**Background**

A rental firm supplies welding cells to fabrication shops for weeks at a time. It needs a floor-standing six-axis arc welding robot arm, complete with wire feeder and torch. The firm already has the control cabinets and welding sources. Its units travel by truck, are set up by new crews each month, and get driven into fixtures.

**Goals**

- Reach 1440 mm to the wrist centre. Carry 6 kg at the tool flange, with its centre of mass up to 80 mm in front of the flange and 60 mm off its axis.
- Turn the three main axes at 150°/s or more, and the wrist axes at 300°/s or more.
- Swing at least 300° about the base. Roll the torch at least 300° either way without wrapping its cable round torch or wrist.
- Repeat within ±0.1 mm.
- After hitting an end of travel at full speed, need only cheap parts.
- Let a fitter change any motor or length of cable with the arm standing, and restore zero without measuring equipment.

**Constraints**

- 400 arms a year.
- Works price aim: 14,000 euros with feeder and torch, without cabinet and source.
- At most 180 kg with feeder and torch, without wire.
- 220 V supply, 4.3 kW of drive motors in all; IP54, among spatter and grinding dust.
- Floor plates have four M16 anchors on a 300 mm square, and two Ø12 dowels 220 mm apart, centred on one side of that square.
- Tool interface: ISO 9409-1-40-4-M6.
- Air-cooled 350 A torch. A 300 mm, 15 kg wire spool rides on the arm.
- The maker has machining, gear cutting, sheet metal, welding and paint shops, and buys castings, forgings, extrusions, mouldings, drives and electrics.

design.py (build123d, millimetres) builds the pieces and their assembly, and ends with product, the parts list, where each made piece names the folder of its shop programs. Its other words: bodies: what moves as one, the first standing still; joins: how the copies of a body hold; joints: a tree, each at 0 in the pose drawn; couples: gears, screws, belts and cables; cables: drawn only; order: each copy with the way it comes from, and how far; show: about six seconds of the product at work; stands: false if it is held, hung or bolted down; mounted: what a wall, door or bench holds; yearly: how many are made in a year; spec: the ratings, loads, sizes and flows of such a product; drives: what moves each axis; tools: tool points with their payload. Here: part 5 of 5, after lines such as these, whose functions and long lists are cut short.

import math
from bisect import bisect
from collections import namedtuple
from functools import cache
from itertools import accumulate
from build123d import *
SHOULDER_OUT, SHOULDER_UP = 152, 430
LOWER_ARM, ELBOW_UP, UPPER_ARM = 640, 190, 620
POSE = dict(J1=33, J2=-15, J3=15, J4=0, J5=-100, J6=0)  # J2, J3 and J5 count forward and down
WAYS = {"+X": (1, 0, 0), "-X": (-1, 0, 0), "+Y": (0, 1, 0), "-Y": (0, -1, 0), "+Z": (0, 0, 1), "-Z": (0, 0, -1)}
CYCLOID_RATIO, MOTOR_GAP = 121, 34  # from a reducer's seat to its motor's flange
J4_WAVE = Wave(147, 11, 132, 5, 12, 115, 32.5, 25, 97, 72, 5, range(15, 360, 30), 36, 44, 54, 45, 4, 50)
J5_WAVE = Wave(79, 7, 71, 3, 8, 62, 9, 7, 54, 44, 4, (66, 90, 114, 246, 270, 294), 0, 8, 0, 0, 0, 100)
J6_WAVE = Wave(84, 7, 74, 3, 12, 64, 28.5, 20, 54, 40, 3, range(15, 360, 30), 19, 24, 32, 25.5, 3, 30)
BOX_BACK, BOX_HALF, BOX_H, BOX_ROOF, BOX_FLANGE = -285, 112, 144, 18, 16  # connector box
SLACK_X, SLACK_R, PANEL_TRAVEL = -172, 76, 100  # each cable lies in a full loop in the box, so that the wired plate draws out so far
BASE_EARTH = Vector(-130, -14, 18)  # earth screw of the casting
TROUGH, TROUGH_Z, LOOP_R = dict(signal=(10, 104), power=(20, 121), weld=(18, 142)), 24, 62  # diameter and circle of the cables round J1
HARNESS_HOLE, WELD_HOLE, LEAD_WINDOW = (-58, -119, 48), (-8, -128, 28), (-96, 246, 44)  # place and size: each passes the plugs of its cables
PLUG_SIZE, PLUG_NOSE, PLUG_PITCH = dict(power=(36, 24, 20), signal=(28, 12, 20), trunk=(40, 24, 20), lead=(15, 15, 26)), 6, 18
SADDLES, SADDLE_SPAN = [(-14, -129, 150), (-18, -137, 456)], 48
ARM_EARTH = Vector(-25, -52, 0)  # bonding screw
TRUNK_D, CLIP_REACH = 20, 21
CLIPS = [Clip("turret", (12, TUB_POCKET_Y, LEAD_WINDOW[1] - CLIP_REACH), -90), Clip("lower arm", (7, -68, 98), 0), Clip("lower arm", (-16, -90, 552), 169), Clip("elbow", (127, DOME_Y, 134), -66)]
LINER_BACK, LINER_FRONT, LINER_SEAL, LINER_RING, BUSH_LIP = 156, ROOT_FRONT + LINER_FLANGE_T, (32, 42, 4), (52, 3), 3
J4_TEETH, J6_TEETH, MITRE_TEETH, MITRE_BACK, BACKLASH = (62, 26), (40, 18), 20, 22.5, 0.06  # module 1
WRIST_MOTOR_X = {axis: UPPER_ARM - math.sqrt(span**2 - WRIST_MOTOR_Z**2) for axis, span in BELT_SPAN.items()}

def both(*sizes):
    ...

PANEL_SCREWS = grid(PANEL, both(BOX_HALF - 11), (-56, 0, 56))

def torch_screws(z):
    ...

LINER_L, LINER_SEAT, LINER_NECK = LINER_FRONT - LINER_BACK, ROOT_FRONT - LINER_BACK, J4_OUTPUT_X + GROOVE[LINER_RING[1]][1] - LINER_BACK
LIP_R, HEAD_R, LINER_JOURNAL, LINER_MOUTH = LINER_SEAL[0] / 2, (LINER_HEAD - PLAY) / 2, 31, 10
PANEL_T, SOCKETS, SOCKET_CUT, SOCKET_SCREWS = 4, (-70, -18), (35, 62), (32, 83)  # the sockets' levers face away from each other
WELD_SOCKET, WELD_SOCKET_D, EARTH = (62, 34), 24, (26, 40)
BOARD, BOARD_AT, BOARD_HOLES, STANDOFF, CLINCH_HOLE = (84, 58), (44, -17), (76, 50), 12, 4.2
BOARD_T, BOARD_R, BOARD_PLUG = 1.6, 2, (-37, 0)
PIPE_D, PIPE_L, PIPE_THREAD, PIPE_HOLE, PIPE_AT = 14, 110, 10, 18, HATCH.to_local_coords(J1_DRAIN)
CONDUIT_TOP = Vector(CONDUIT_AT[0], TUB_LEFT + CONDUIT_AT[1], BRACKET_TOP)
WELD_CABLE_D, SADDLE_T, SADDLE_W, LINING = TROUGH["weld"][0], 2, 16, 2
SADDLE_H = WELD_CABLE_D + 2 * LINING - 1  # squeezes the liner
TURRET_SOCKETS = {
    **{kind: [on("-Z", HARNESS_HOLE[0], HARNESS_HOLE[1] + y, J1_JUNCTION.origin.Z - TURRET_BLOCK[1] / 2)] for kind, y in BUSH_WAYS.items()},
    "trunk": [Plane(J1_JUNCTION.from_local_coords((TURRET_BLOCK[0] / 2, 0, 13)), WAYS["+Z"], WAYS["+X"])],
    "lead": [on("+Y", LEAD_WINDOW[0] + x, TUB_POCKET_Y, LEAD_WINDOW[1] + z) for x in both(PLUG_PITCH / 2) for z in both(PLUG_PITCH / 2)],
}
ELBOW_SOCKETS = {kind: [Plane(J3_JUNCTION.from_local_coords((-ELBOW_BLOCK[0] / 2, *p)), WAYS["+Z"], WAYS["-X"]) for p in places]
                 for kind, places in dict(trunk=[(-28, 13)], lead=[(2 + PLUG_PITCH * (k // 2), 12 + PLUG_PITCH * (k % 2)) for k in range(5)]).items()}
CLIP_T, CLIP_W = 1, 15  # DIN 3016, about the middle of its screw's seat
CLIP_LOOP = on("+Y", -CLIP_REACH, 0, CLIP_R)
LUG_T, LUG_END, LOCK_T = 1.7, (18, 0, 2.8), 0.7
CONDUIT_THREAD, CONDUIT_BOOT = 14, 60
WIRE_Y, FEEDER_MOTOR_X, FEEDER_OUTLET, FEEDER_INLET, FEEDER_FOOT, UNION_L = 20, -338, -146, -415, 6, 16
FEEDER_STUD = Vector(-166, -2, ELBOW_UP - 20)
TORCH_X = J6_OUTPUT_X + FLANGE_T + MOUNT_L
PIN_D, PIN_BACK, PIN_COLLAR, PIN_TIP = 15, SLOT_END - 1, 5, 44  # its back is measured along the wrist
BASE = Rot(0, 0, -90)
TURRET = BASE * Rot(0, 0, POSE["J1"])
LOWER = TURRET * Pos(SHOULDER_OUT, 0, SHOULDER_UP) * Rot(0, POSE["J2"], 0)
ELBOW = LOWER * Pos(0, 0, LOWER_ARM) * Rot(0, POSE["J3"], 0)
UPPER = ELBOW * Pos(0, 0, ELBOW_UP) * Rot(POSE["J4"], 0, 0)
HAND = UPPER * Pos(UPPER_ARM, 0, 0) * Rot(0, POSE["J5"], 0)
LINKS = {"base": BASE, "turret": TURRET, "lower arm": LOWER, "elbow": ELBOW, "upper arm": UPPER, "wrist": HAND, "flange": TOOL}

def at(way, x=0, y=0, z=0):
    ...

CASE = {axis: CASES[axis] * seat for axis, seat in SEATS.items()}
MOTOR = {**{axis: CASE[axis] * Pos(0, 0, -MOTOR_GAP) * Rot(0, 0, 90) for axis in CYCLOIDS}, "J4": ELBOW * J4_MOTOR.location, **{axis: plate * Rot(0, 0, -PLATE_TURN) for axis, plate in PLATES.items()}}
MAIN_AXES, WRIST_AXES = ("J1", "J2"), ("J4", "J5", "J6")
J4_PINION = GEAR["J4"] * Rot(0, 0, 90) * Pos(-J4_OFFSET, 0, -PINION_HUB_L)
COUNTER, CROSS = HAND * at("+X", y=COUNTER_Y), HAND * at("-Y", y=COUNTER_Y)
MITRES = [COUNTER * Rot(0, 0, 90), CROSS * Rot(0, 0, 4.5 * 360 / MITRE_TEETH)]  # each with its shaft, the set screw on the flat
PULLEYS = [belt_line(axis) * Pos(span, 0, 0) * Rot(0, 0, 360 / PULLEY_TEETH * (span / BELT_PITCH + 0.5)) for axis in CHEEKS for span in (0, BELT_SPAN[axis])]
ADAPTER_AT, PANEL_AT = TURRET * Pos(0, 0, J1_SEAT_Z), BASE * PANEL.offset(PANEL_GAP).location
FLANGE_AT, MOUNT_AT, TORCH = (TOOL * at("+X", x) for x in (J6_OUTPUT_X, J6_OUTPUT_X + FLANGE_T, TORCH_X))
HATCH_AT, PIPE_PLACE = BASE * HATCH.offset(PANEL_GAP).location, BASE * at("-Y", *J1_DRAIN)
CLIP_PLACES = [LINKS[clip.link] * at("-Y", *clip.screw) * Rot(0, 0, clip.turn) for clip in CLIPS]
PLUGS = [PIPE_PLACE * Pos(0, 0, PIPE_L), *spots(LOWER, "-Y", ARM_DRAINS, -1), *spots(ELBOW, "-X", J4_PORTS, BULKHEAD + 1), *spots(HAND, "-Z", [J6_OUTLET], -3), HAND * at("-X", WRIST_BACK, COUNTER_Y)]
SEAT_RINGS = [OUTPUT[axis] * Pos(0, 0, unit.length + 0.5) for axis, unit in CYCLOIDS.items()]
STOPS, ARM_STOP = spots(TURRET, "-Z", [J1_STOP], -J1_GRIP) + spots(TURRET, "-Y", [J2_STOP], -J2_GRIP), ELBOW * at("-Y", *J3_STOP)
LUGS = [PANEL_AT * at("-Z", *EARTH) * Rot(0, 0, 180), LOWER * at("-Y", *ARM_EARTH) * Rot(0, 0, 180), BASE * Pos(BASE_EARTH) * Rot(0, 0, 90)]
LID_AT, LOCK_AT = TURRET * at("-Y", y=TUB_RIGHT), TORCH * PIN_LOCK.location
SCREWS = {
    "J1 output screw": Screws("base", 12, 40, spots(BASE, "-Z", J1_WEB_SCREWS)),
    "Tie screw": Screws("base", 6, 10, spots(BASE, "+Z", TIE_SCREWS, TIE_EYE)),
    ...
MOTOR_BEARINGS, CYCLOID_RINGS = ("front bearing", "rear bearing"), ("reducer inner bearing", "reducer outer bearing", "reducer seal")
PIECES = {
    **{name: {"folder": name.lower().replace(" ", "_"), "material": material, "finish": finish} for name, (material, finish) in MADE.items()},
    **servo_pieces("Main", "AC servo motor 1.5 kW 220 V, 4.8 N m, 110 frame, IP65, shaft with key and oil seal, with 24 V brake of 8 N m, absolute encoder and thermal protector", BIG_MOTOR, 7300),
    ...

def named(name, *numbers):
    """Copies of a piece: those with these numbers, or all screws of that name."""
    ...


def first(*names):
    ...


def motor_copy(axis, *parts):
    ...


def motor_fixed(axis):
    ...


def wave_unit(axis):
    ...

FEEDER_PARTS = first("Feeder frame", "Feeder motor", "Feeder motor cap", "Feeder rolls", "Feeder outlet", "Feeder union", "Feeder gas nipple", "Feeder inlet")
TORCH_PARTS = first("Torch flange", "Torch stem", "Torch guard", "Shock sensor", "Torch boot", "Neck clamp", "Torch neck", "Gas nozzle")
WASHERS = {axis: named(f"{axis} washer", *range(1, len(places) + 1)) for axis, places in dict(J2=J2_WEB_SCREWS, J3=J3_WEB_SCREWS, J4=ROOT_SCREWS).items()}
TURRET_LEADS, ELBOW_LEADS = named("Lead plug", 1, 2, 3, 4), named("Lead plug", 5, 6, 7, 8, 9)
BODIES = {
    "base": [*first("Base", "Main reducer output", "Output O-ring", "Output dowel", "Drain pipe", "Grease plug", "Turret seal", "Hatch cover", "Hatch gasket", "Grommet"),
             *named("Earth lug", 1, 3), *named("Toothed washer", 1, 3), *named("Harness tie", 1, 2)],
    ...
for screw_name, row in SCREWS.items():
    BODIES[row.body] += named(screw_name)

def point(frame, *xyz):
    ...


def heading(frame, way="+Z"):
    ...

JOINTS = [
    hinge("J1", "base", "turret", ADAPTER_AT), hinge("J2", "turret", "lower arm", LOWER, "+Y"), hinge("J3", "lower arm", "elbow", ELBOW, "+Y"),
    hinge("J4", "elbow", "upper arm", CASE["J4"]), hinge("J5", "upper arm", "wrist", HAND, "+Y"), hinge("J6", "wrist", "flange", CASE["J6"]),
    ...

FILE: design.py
COUPLES = [
    *[{"follows": f"{axis} rotor", "drive": axis, "ratio": way * CYCLOID_RATIO, "between": motor_copy(axis, "reducer pinion", "reducer output"), "unit": True} for axis, way in dict(J1=1, J2=-1, J3=1).items()],
    *[{"follows": f"{axis} input", "drive": axis, "ratio": -unit.ratio, "between": first(f"{axis} wave generator", f"{axis} reducer output"), "unit": True} for axis, unit in zip(WRIST_AXES, (J4_WAVE, J5_WAVE, J6_WAVE))],
    {"follows": "J4 rotor", "drive": "J4 input", "ratio": -J4_TEETH[0] / J4_TEETH[1], "between": first("J4 pinion", "J4 gear")},
    {"follows": "J5 rotor", "drive": "J5 input", "between": ["Motor pulley-1", "Pulley-1"], "belt": "J5 belt-1"},
    {"follows": "countershaft", "drive": "J6 input", "ratio": -J6_TEETH[0] / J6_TEETH[1], "between": first("Countershaft", "J6 gear")},
    {"follows": "cross shaft", "drive": "countershaft", "ratio": -1, "between": named("Mitre gear", 2, 1)},
    # The J6 belt also runs when J5 turns, by the same angle
    {"follows": "J6 rotor", "drive": "cross shaft", "between": ["Motor pulley-2", "Pulley-2"], "belt": "J6 belt-1"},
]
RATINGS = dict(J1=(412, 1029, 175), J2=(412, 1029, 175), J3=(167, 412, 185), J4=(27, 80, 330), J5=(22, 43, 360), J6=(8.8, 16, 600))  # N m rated and peak, degrees a second
DRIVES = [{"joint": axis, "by": motor_copy(axis, "motor stator", "motor rotor"), "rated": rated, "peak": peak, "speed": speed, "brake": True, **({"with": "J5"} if axis == "J6" else {})}
          for axis, (rated, peak, speed) in RATINGS.items()]

JOINS = [
    *[[standoff, "Connector plate-1", "press"] for standoff in named("Standoff", 1, 2, 3, 4)],  # self-clinching
    # The wrist is warmed to 80 degrees, so that the countershaft's bearings slide in and it shrinks on them
    *[[f"{bearing} {part}-{k}", seat, "press"] for bearing, shaft, housing in (("Cross shaft bearing", "Cross shaft-1", "Trunnion-1"), ("Countershaft bearing", "Countershaft-1", "Wrist-1"))
      for part, seat in (("inner", shaft), ("outer", housing)) for k in (1, 2)],
    ["Support bearing inner-1", "Trunnion-1", "press"], ["Snap ring-1", "Trunnion-1", "snap"], ["Stem sleeve-1", "Tool flange-1", "glue"],
    *[[pin, link, "press"] for link, pins in {"Base-1": ["Output dowel-1"], "Turret-1": named("Stop pin", 1, 2), "Lower arm-1": named("Output dowel", 2, 3), "Elbow-1": ["Arm stop pin-1"]}.items()
      for pin in pins],
    ["Arm buffer-1", "Arm stop pin-1", "press"], *[[f"Stop buffer-{k}", f"Stop pin-{k}", "press"] for k in (1, 2)],
    ["Turret seal-1", "Base-1", "press"], ["Edge guard-1", "Turret lid-1", "clamp"],
    ["Bore plug-1", "Wrist-1", "press"], ["Dowel-1", "Tool flange-1", "press"], ["Key plug-1", "Torch stem-1", "press"],
    ["Liner seal-1", "Elbow-1", "press"], ["Liner bush-1", "Cable liner-1", "press"],
    ["Stem seal-1", "Wrist-1", "press"], ["Harness bush-1", "Turret-1", "press"], ["Weld cable bush-1", "Turret-1", "press"],
    ["Cable strap-1", "Lower arm-1", "tie"], ["Turret strap-1", "Turret-1", "tie"],  # they close with hooks and loops
]


def put(names, frame=None, way="+Z", travel=60):
    """A step: these copies come from that side of a frame."""
    names = [names] if isinstance(names, str) else names
    return {"put": names, **({"from": heading(frame, way), "travel": travel} if frame is not None else {})}


def drive_in(name):
    return put(named(name), SCREWS[name].places[0], "+Z", SCREWS[name].length + 2)


def group(name, *steps):
    return {"group": name, "steps": list(steps)}


def cycloid_drive(axis):
    """The motor gets its O-ring and its pinion on the bench, and goes into the reducer."""
    frame = MOTOR[axis]
    return [group(f"{axis} motor", put(motor_fixed(axis) + motor_copy(axis, "motor rotor")), put(motor_copy(axis, "motor O-ring"), frame, "+Z", 45),
                  put(motor_copy(axis, "reducer pinion"), frame, "+Z", 40), drive_in(f"{axis} pinion screw")),
            put(f"@{axis} motor", frame, "-Z", 120), drive_in(f"{axis} motor screw")]


def cycloid_unit(axis):
    return group(f"{axis} reducer", put(motor_copy(axis, "reducer case", *CYCLOID_RINGS, "reducer output")), put(motor_copy(axis, "reducer O-ring"), CASE[axis], "-Z", 15))


def fit_pulley(name, k):
    return [put(name, PULLEYS[k - 1], "+Z", 30), put(f"Pulley set screw-{k}", PULLEYS[k - 1], "+X", 12)]


def fit_stop(place, *names):
    return [put(name, place, "+Z", 50) for name in names]


def fit_lug(k, screw):
    return [put(f"Earth lug-{k}", LUGS[k - 1], "+Z", 10), put(f"Toothed washer-{k}", LUGS[k - 1], "+Z", 10), drive_in(screw)]


def plug_in(names, frame, way):
    return put(names, frame, way, PLUG_NOSE + 2)


def fit_mitre(k):
    return [put(f"Mitre gear-{k}", MITRES[k - 1], "-Z", 25), put(f"Mitre set screw-{k}", MITRES[k - 1], "+X", 10)]


def fit_plugs(*numbers):
    return put(named("Grease plug", *numbers), PLUGS[numbers[0] - 1], "+Z", 14)


def fit_seat_ring(k, way):
    return put(f"Output O-ring-{k}", SEAT_RINGS[k - 1], way, 10)


def bearing(name, k):
    return [f"{name} inner-{k}", f"{name} outer-{k}"]


def belt_drive(axis, k):
    """The belt is hung on the axis's pulley and slid on to the motor's; then the plate is drawn back and screwed tight."""
    frame = MOTOR[axis]
    return [group(f"{axis} motor", put(motor_fixed(axis) + motor_copy(axis, "motor rotor")), put(f"Motor plate-{k}", frame, "+Z", 35), drive_in(f"{axis} motor screw"), *fit_pulley(f"Motor pulley-{k}", 2 * k - 1)),
            put(f"@{axis} motor", frame, "+Z", 130), put(f"{axis} belt-1", frame, "+Z", 30), drive_in(f"{axis} plate screw")]


def geared_unit(axis):
    return [group(f"{axis} reducer", put(wave_unit(axis)), put(f"{axis} gear-1", CASE[axis], "-Z", 15), drive_in(f"{axis} gear screw"), put(f"{axis} reducer O-ring-1", CASE[axis], "-Z", 50)),
            put(f"@{axis} reducer", CASE[axis], "+Z", 80), drive_in(f"{axis} case screw")]


# Each motor comes out with the robot standing; that of J1 lifts up and back out of the turret's well.
# The base is clamped in a tilting stand until the turret is screwed on from below.
ORDER = [
    put("Base-1"), *fit_lug(3, "Base earth screw"), put("Output dowel-1", BASE, "+Z", 20), fit_seat_ring(1, "-Z"),
    put(named("Harness tie", 1, 2), BASE, "+Z", 160), drive_in("Tie screw"), put("Drain pipe-1", PIPE_PLACE, "+Z", PIPE_L), fit_plugs(1), put("Turret seal-1", BASE, "+Z", 15),
    group("J1 drive", put("J1 adapter-1"), put(named("Grease nipple", 1, 2), TURRET, "+Z", 10), *cycloid_drive("J1")), cycloid_unit("J1"),
    group("turret", put("Turret-1"), *fit_stop(STOPS[0], "Stop pin-1", "Stop buffer-1"), *fit_stop(STOPS[1], "Stop pin-2", "Stop buffer-2"),
          put(named("Grease nipple", 3, 4), TURRET, "+Y", 30), put(first("Harness bush", "Weld cable bush"), TURRET, "-Z", 30),
          put("@J1 drive", TURRET, "-Z", 180), put("@J1 reducer", TURRET, "-Z", 80), drive_in("J1 case screw")),
    put("@turret", BASE, "+Z", 110), drive_in("J1 output screw"),
    cycloid_unit("J2"), put("@J2 reducer", CASE["J2"], "+Z", 90), drive_in("J2 case screw"),
    group("lower arm", put("Lower arm-1"), put(named("Output dowel", 2, 3), LOWER, "+Y", 20)),
    fit_seat_ring(2, "+Z"), put("@lower arm", LOWER, "-Y", 150), put(WASHERS["J2"], LOWER, "-Y", 20), drive_in("J2 output screw"), *cycloid_drive("J2"),
    cycloid_unit("J3"),
    group("elbow", put("Elbow-1"), *fit_stop(ARM_STOP, "Arm stop pin-1", "Arm buffer-1"), put("@J3 reducer", CASE["J3"], "+Z", 80), drive_in("J3 case screw"), put(named("Grease nipple", 5, 6), ELBOW, "+Y", 10),
          put("Liner seal-1", ELBOW, "+X", 80), *geared_unit("J4"), fit_plugs(4, 5, 6),
          group("J4 motor", put(motor_fixed("J4") + motor_copy("J4", "motor rotor")), put("J4 motor O-ring-1", MOTOR["J4"], "+Z", 35),
                put("J4 pinion-1", J4_PINION, "+Z", 25), put("Pinion set screw-1", J4_PINION, "+X", 12)),
          put("@J4 motor", ELBOW, "-X", 120), drive_in("J4 motor screw")),
    fit_seat_ring(3, "-Z"), put("@elbow", ELBOW, "+Y", 80), put(WASHERS["J3"], LOWER, "-Y", 20), drive_in("J3 output screw"), fit_plugs(2, 3), *cycloid_drive("J3"),
    put("Upper arm-1", UPPER, "+X", 20), put("Liner O-ring-1", UPPER, "+X", 25), put("Cable liner-1", UPPER, "+X", LINER_L),
    put(WASHERS["J4"], UPPER, "+X", 10), drive_in("J4 output screw"), put("Liner bush-1", UPPER, "-X", 20),
    group("wrist", put("Wrist-1"),
          group("countershaft", put("Countershaft-1"), *[put(bearing("Countershaft bearing", k), COUNTER, "-Z", 35) for k in (1, 2)], *fit_mitre(1)),
          put("@countershaft", COUNTER, "-Z", 90), put("Bearing stop screw-1", HAND, "-Y", 12), put("Bore plug-1", COUNTER, "-Z", 15),
          put("Stem seal-1", HAND, "+X", 65), *geared_unit("J6"), put("Grease nipple-7", HAND, "+Z", 10), put("Grease nipple-8", HAND, "-Z", 10), fit_plugs(7), fit_plugs(8),
          group("tool flange", put("Tool flange-1"), put("Dowel-1", FLANGE_AT, "+Z", 15), put("Stem sleeve-1", FLANGE_AT, "-Z", 15), put("Flange O-ring-1", FLANGE_AT, "-Z", 80)),
          put("@tool flange", FLANGE_AT, "+Z", 85), drive_in("Flange screw")),
    put("@wrist", UPPER, "+X", 130),
    group("J5 reducer", put(wave_unit("J5")), *fit_pulley("Pulley-1", 2)), put("@J5 reducer", CASE["J5"], "+Z", 40), drive_in("J5 case screw"), drive_in("J5 output screw"),
    group("cross shaft", put("Cross shaft-1"), *[put(bearing("Cross shaft bearing", k), CROSS, "+Z", 45) for k in (1, 2)], *fit_mitre(2),
          put("Trunnion-1", CROSS, "+Z", 55), put(bearing("Support bearing", 1), CROSS, "+Z", 45), put("Snap ring-1", CROSS, "+Z", 45),
          put("Pulley spacer-1", CROSS, "+Z", 35), *fit_pulley("Pulley-2", 4)),
    put("Trunnion O-ring-1", CROSS, "+Z", 30), put("@cross shaft", CROSS, "+Z", 50), drive_in("Trunnion screw"),
    *belt_drive("J5", 1), *belt_drive("J6", 2),
    put(named("Cable gland", 1, 2), ELBOW, "+Y", 15),
    put("Turret junction block-1", TURRET, "-Y", 60), drive_in("Turret junction screw"), put("Elbow junction block-1", ELBOW, "-Y", 20), drive_in("Elbow junction screw"),
    plug_in(first("Power plug", "Signal plug"), TURRET, "-Z"), plug_in("Trunk plug-1", TURRET, "+X"), plug_in(["Trunk plug-2", *ELBOW_LEADS], ELBOW, "-X"),
    {"put": TURRET_LEADS, "path": [[25 * v for v in heading(TURRET, "+Y")], [120 * v for v in heading(TURRET)]]},
    *fit_lug(2, "Bonding screw"),
    *[put([f"Trunk clip-{k}", f"Clip liner-{k}"], place, "+Z", 70) for k, place in enumerate(CLIP_PLACES, 1)],
    drive_in("Turret clip screw"), drive_in("Clip screw"), drive_in("Elbow clip screw"), {"put": ["Turret strap-1"], "in_place": "tied"},
    put(named("Saddle liner", 1, 2), LOWER, "-Y", 20), put(named("Cable saddle", 1, 2), LOWER, "-Y", 30), drive_in("Saddle screw"), {"put": ["Cable strap-1"], "in_place": "tied"},
    group("panel", put("Connector plate-1"), put(named("Standoff", 1, 2, 3, 4), PANEL_AT, "+Z", 15), put(named("Base socket", 1, 2), PANEL_AT, "+Z", 35), drive_in("Socket screw"),
          put("Weld socket-1", PANEL_AT, "+Z", 35), put("Socket nut-1", PANEL_AT, "-Z", 35),
          *fit_lug(1, "Earth screw"), put("Earth nut-1", PANEL_AT, "+Z", 15),
          put("Battery board-1", PANEL_AT, "-Z", 30), drive_in("Board screw")),
    put("Panel gasket-1", PANEL_AT, "+Z", 10), put(named("Panel spacer", *range(1, len(PANEL_SCREWS) + 1)), PANEL_AT, "+Z", 10), put("@panel", PANEL_AT, "+Z", PANEL_TRAVEL), drive_in("Panel screw"),
    group("hatch", put("Hatch cover-1"), put("Grommet-1", HATCH_AT, "+Z", 15)),
    put("Hatch gasket-1", HATCH_AT, "+Z", 25), put(named("Panel spacer", 7, 8, 9, 10), HATCH_AT, "+Z", 10), put("@hatch", HATCH_AT, "+Z", 25), drive_in("Hatch screw"),
    group("lid", put("Turret lid-1"), put("Edge guard-1", LID_AT, (1, 2, 0), 15)),
    put("@lid", TURRET, "-Y", 20), drive_in("Lid screw"), put("Elbow dome-1", ELBOW, "-Y", 60), drive_in("Dome screw"), put("Elbow cap-1", ELBOW, "-X", 30), drive_in("Cap screw"),
    put("Motor guard-1", UPPER, "-Z", 130), drive_in("Guard screw"),
    put("Left belt cover-1", UPPER, "+Y", 30), drive_in("Left cover screw"), put("Right belt cover-1", UPPER, "-Y", 30), drive_in("Right cover screw"),
    group("spool holder", put("Spool bracket-1"), put("Spool hub-1", TURRET, "+Y", 20), drive_in("Hub screw"), put("Conduit fitting-1", TURRET, "+Z", 25), put("Conduit nut-1", TURRET, "-Z", 15)),
    put("@spool holder", TURRET, "+Y", 30), drive_in("Bracket screw"),
    put("Feeder shelf-1", ELBOW, "-X", 130), drive_in("Shelf screw"), put(FEEDER_PARTS, ELBOW, "+Z", 30), drive_in("Feeder screw"),
    put("Torch mount-1", MOUNT_AT, "+Z", 15), drive_in("Mount screw"), put([*TORCH_PARTS, "Swivel core-1"], TORCH, "+Z", 20),
    *[{"put": [screw], "path": [[18 * v for v in heading(TORCH)], [30 * v for v in heading(TORCH, tuple(side))]]} for screw, side in zip(named("Torch screw"), torch_screws(0))],
    put("Torch coupling-1", TORCH, "-Z", TORCH_X + PIN_TIP), put("Coupling set screw-1", LOCK_AT, "+Z", 20), put("Key plug-1", LOCK_AT, "+Z", 10),
]


def cable(d, *runs, finish="black rubber"):
    """runs: a link and its points. A point may give its direction; else the cable follows the circle through its neighbours."""
    stops = [(link, Vector(point(LINKS[link], *p[:3])), p[3:] and Vector(heading(LINKS[link], p[3]))) for link, *points in runs for p in points]
    through = []
    for k, (link, p, way) in enumerate(stops):
        if not isinstance(way, Vector):
            before, after = p - stops[k - 1][1], stops[k + 1][1] - p
            way = before / before.length**2 + after / after.length**2
        through.append([link, list(p), [round(v, 4) for v in way.normalized()]])
    return {"d": d, "finish": finish, "through": through}


def around(r, angle, z, rise=0):
    """A point in the trough of the base, heading anticlockwise, turned up by rise."""
    c, s, flat = math.cos(math.radians(angle)), math.sin(math.radians(angle)), math.cos(math.radians(rise))
    return r * c, r * s, z, (-s * flat, c * flat, math.sin(math.radians(rise)))


def trough(name, start, turn=404):
    """Round the floor of the base, and up in a rolling loop: slack for the whole swing of J1."""
    r = TROUGH[name][1]
    loop = [around(r, turn + math.degrees(LOOP_R * math.sin(math.radians(t)) / r), TROUGH_Z + LOOP_R * (1 - math.cos(math.radians(t))), t) for t in range(0, 181, 45)]
    return [*[around(r, angle, TROUGH_Z) for angle in range(start, turn - 20, 36)], *loop]


def service_loop(y, r, start, way, heights):
    """Slack in the connector box: a point at each eighth of a turn, anticlockwise if way is 1."""
    points = []
    for k, (before, z, after) in enumerate(zip(heights[:1] + heights, heights, heights[1:] + heights[-1:])):
        c, s = math.cos(a := math.radians(start + 45 * way * k)), math.sin(a)
        points.append((SLACK_X + r * c, y + r * s, z, (-way * s, way * c, (after - before) / (r * math.pi / 2))))
    return points


def quarter_bend(start, way, r):
    """A point with its direction, and the two that turn the cable from there toward way."""
    p, old, new = Vector(start[:3]), Vector(WAYS.get(start[3], start[3])), Vector(WAYS.get(way, way)).normalized()
    return [(*(p + old * r * math.sin(a) + new * r * (1 - math.cos(a))), tuple(old * math.cos(a) + new * math.sin(a))) for a in (0, math.pi / 4, math.pi / 2)]


def plug_end(sockets, kind, k=0, way=1):
    """Where a cable leaves its plug, or with way -1 enters it."""
    socket = sockets[kind][k]
    return *socket.offset(PLUG_SIZE[kind][2]).origin, tuple(socket.z_dir * way)


def base_trunk(name, socket, slack, up):
    """From a base socket, through its service loop, round the trough, and through the harness bush to its plug."""
    (d, r), end = TROUGH[name], plug_end(TURRET_SOCKETS, name, way=-1)
    return cable(d, ("base", (SOCKET_BACK, socket, 81, "+X"), *slack, *trough(name, 264), around(r, 374, 135, 206), around(r, 336, 114, 184)), ("turret", *up, (*end[:2], 184, "+Z"), end))


def elbow_lead(k, r, rise=0):
    """From its plug into the elbow's window."""
    return quarter_bend(plug_end(ELBOW_SOCKETS, "lead", k), (0, 1, rise), r)


def to_wrist_motor(start, y, *end):
    """Through the liner, above the torch cable."""
    return [("elbow", *start, (LINER_BACK - BUSH_LIP, y, ELBOW_UP + LEADS_Z, "+X")), ("upper arm", (LINER_FRONT - 6, y, LEADS_Z, "+X"), *end)]


def held(x, y, z):
    """Straight through a saddle of the lower arm."""
    return [(x, y, z + dz, "+Z") for dz in both(8)]


def in_clip(k, way=1):
    place = at("-Y", *CLIPS[k].screw) * Rot(0, 0, CLIPS[k].turn)
    return [(*point(place, *CLIP_LOOP.offset(way * end).origin), tuple(heading(place, (0, way, 0)))) for end in both(CLIP_W / 2 + 1)]


# Supply, from the cabinet through the two base sockets:
#   drives: six servo channels, 220 V three-phase; peak 27 A for J1 and J2, 15 A for J3, 8 A for J4, 3 A for J5 and J6; power trunk and power leads
#     the power trunk holds 8 cores of 1.5 mm2, 4 of 1, 12 of 0.5, and 12 of 0.34 for the brakes
#   brakes: 24 V, 2.6 A in all, from the cabinet's brake relays; a pair in each power lead
#   encoders: 5 V, 0.9 A in all, and a serial pair each, from their servo channels; signal trunk and encoder leads, one hybrid lead each for J4 to J6
#   position memory: 3.6 V, 0.4 mA, from the two lithium cells of the battery board, through the signal socket and the signal trunk
#   earth: from the power socket a wire each to the base casting and the connector plate, a core in every power lead, and one in the arm trunk to the lower arm's bonding screw
# Supply, from the welding source through the weld socket:
#   350 A welding current, gas, and 24 V 5 A for the feeder's motor and valve; weld cable, then torch cable
#   the wire is live: spool hub, conduit fitting, conduit, feeder, cable pin and torch stem insulate it from the robot
#   shock sensor: a 24 V contact in the cabinet's two-channel stop circuit; a pair in torch cable and weld cable
# The stop buttons on cabinet and pendant drop the drives' contactors, and the brakes close.
GREY, EARTH_GREEN = "#4b4e55 rubber", "#7fae2a plastic"
SOCKET_BACK, LEADS_Z, TORCH_CABLE_Z = BOX_BACK + 19, 9.8, -3.2  # the last two from the middle of the liner
CABLES = [
    # power and signal trunks; with the weld cable they are laced side by side in a greased wear sleeve, and roll round the trough as one band
    base_trunk("power", SOCKETS[0], [*service_loop(SOCKETS[0] + SLACK_R, SLACK_R, -90, 1, (81, 81, 78, 74, 70, 66, 62, 60, 60)), (-116, -78, 57), (-66, -101, 38)], [(0, -119, 113), (-41, -123, 139)]),
    base_trunk("signal", SOCKETS[1], [*service_loop(SOCKETS[0] + SLACK_R, 52, -90, 1, (78, 76, 72, 68, 64, 61, 58, 57, 57)), (-106, -55, 55), (-60, -86, 38)], [(0, -103, 114), (-44, -101, 138)]),
    # battery lead, and the earth wires of the connector plate, the base and the lower arm
    cable(4, ("base", (SOCKET_BACK - 4, BOARD_AT[0] + BOARD_PLUG[0], 89, "+X"), (SOCKET_BACK + 4, 7, 89, "+X"), (SOCKET_BACK + 17, -6, 89, "-Y"), (SOCKET_BACK + 4, -19, 89, "-X"), (SOCKET_BACK, -19, 89, "-X"))),
    cable(5, ("base", (BOX_BACK + 0.8, EARTH[0] - LUG_END[0], 32, "-Y"), (BOX_BACK + 9, -46, 24, (0.15, -1, 0)), (BOX_BACK + 12, SOCKETS[0], 44, "+Z")), finish=EARTH_GREEN),
    cable(5, ("base", (*(BASE_EARTH + (0, LUG_END[0], LUG_END[2])), "+Y"), *service_loop(4, 42, 45, 1, (21, 21, 22, 24, 26, 29, 32, 33, 34, 35, 36, 38)), (-226, -38, 43), (SOCKET_BACK, -60, 47, "-X")), finish=EARTH_GREEN),
    cable(5, ("lower arm", (*(ARM_EARTH - (LUG_END[0], LUG_END[2], 0)), "-X"), (-62, -68, 18, (0, -0.5, 1)), (-46, -82, 52), (-22, -87, 72, (1, 0, 1))), finish=EARTH_GREEN),
    # power and encoder leads of J1 and J2
    cable(10, ("turret", plug_end(TURRET_SOCKETS, "lead", 0), (-105, -38, 236, "+Y"), (-94, -11, 235), (-68.2, 0, 234, "+X"))),
    cable(6, ("turret", plug_end(TURRET_SOCKETS, "lead", 3), (-88, -34, 270), (-82, -10, 299), (-57.2, 0, 309, "+X"))),
    cable(10, ("turret", plug_end(TURRET_SOCKETS, "lead", 1), (-110, 10, 270), (-92, 70, 320), (-10, 118, 408), (SHOULDER_OUT - 68.2, 126, SHOULDER_UP, "+X"))),
    cable(6, ("turret", plug_end(TURRET_SOCKETS, "lead", 2), (-89, -22, 248), (-90, 16, 266), (-74, 68, 308), (12, 162, 404), (SHOULDER_OUT - 57.2, 201, SHOULDER_UP, "+X"))),
    # arm trunk: in a bow over the J2 hub, through the tunnel of the lower arm, and in a bow over the J3 hub into the elbow's dome; a clip holds each end of each bow
    # it is a soft wear sleeve round seven loose high-flex leads of 6 mm; the J3 bow is 408 long, and bends on a radius of 48 (8 lead diameters) at J3 = -170 degrees, and wider elsewhere
    cable(TRUNK_D, ("turret", plug_end(TURRET_SOCKETS, "trunk"), *in_clip(0), (64, -111, 258), (108, -124, 300)),
          ("lower arm", (-12, -122, -38), (-8, -96, 28), *in_clip(1), (-8, -94, 430, "+Z"), *in_clip(2, -1),
           (0, -104, 601, (-0.48, -0.04, 0.95)), (-26, -110, 632, (-0.7, -0.32, 0.6)), (-47, -127, 668, (-0.17, -0.4, 0.9))),
          ("elbow", (-57, -144, 55, (0.2, -0.33, 0.92)), (-36, -152, 93, (0.92, -0.02, 0.9)), (-1, -146, 113, (0.94, 0.29, 0.24)), (32, -131, 114, (0.8, 0.53, -0.15)), (78, -104, 127, (0.73, 0.4, 0.58)),
           *in_clip(3), plug_end(ELBOW_SOCKETS, "trunk", way=-1)), finish=GREY),
    # power and encoder leads of J3, across the elbow over the torch cable, and out on its left
    cable(8, ("elbow", *elbow_lead(3, 29, 0.1), (116, -40, 220), (116, 4, 218), (116, 40, 199), (116, 74, ELBOW_UP, "+Y"), (116, 104, ELBOW_UP, "+Y"),
                       (127, 144, 162), (140, 146, 104), (84, 126, 70), (0, 102, 66), (-54, 90, 66, (-1, -0.2, 0)), (-86, 78, 33, (0, -0.3, -1)), (-49.6, 68, 0, "+X"))),
    cable(6, ("elbow", *elbow_lead(4, 21, -0.1), (133, -40, 226), (150, 0, 228), (152, 36, 208), (152, 74, ELBOW_UP, "+Y"), (152, 104, ELBOW_UP, "+Y"),
                       (150, 130, 162, (-0.15, 0, -1)), (112, 110, 98), (98, 126, 40), (116, 142, -6), (48, 146, -54), (-44, 134, -54, (-1, -0.2, 0)), (-72, 124, -27, (0, -0.3, 1)), (-41.6, 117, 0, "+X"))),
    # hybrid leads of J4, J5 and J6; the last two pass the liner in a glass-fibre sleeve
    cable(6, ("elbow", *elbow_lead(0, 22, -0.25), (116, -44, 180), (111, -17.5, 163.5, (0, 1, -1)))),
    cable(6, *to_wrist_motor([*elbow_lead(1, 30), (111, -42, 199), (122, -9, 202)], 3.2, (322, 16, 27, "+X"), *quarter_bend((WRIST_MOTOR_X["J5"] + 6, 18, 27, "+X"), "+Z", 21))),
    cable(6, *to_wrist_motor([*elbow_lead(2, 21, -0.2), (120, -40, 202), (128, -13, 201)], -3.2, (WRIST_MOTOR_X["J6"] - 27, -18, 47, (0, -0.3, 1)))),
    # weld cable: through its service loop, round the base, in a bow past the J2 axis, up the outside of the lower arm, and in a free loop to the feeder
    cable(WELD_CABLE_D, ("base", (SOCKET_BACK + 5, WELD_SOCKET[0], 38, "+X"), *service_loop(WELD_SOCKET[0] - SLACK_R, SLACK_R, 90, -1, (40, 40, 40, 40, 37, 30, 23, 21.5, 21.5, 21.5, 21.5)),
                         (-95, -60, 21.5), (-79, -109, 23), *trough("weld", 256), around(142, 374, 134, 203), around(142, 338, 112, 180)),
          ("turret", (50, -132, 114), (11, -135, 135), (*WELD_HOLE[:2], 184, "+Z"), (-4, -134, 240), (20, -134, 306), (132, -200, 417)), ("lower arm", *[p for x, y, z in SADDLES for p in held(x, y - SADDLE_H / 2, z)]),
          ("elbow", (-100, -144, -92), (-257, -128, -36), (-346, -104, 34), (-324, -78, 116), (-236, -50, 156), (*FEEDER_STUD, (0.55, 0.8, 0.1))), finish="#2c2d31 rubber"),
    # torch cable: straight from the feed rolls through the hollow J4 drive, in a loop under the upper arm, and up to its pin in the wrist
    # both its ends are held, so it does not slide in the liner; the loop is 490 long, which allows a radius of 75 with J5 within 90 degrees, and 63 at 130
    cable(20, ("elbow", (FEEDER_OUTLET + UNION_L, WIRE_Y, ELBOW_UP, "+X"), (70, 2.5, ELBOW_UP - 2), (LINER_BACK, 0, ELBOW_UP + TORCH_CABLE_Z, "+X")),
          ("upper arm", (LINER_FRONT - LINER_MOUTH, 0, TORCH_CABLE_Z, "+X"), (324, -16, -7, (0.98, -0.6, -0.2)), (383, -55, -22, (0.75, -0.51, -0.21)), (446, -88, -48, (0.77, -0.17, -0.44)),
           (514, -73, -86, (0.77, 0.51, -0.32)), (573, -28, -83, (0.74, 0.58, 0.43)), (604, -6, -50, (0.5, 0.29, 0.9))), ("wrist", (PIN_BACK, 0, 0, "+X"))),
    # wire conduit, from the spool holder to the feeder
    cable(8, ("turret", (*(CONDUIT_TOP + (0, 0, CONDUIT_BOOT)), "+Z"), (-308, 140, 720), (-312, 40, 872)),
          ("elbow", (-420, -45, -146), (-626, -72, -137), (-884, -50, -113), (-994, -20, -51), (-934, 20, 42), (-740, 30, 139), (-485, WIRE_Y, ELBOW_UP - 2), (FEEDER_INLET, WIRE_Y, ELBOW_UP, "+X"))),
]


def pose(seconds, *angles):
    return {"move": {axis: angle - POSE[axis] for axis, angle in zip(POSE, angles)}, "seconds": seconds}


product = {
    "name": "Six-axis arc welding robot", "yearly": 400, "pieces": PIECES, "bodies": BODIES, "joins": JOINS, "joints": JOINTS, "couples": COUPLES, "drives": DRIVES,
    "tools": [{"on": "Tool flange-1", "at": point(MOUNT_AT, 0, 0, 0), "payload_kg": 6}],
    "cables": CABLES, "order": ORDER, "stands": False, "mounted": ["Base-1"],
    "show": [pose(1.6, 70, 15, 5, 20, 50, 170), pose(0.6, 70, 28, 2, 25, 35, 160), pose(1.8, 20, 28, 2, -25, 35, 200), pose(1, 10, 40, -18, -50, 50, 120), pose(1.6, *POSE.values())],
    "spec": {"grams": 156000,  # 145 kg for the arm, and an estimate of 11 kg for feeder, torch and their brackets
             # The V-ring, the bushes and the gaskets shut the base, with its board and sockets; beyond it every motor, plug, junction and gear case is sealed by itself,
             # and the belt covers bed in flange sealant, so the cable ways may be open
             "volts": 220, "watts": 4300, "ip": 54, "mates": [["Tool flange-1", "PCD 40"], ["Base-1", "holes 300"]]},
}
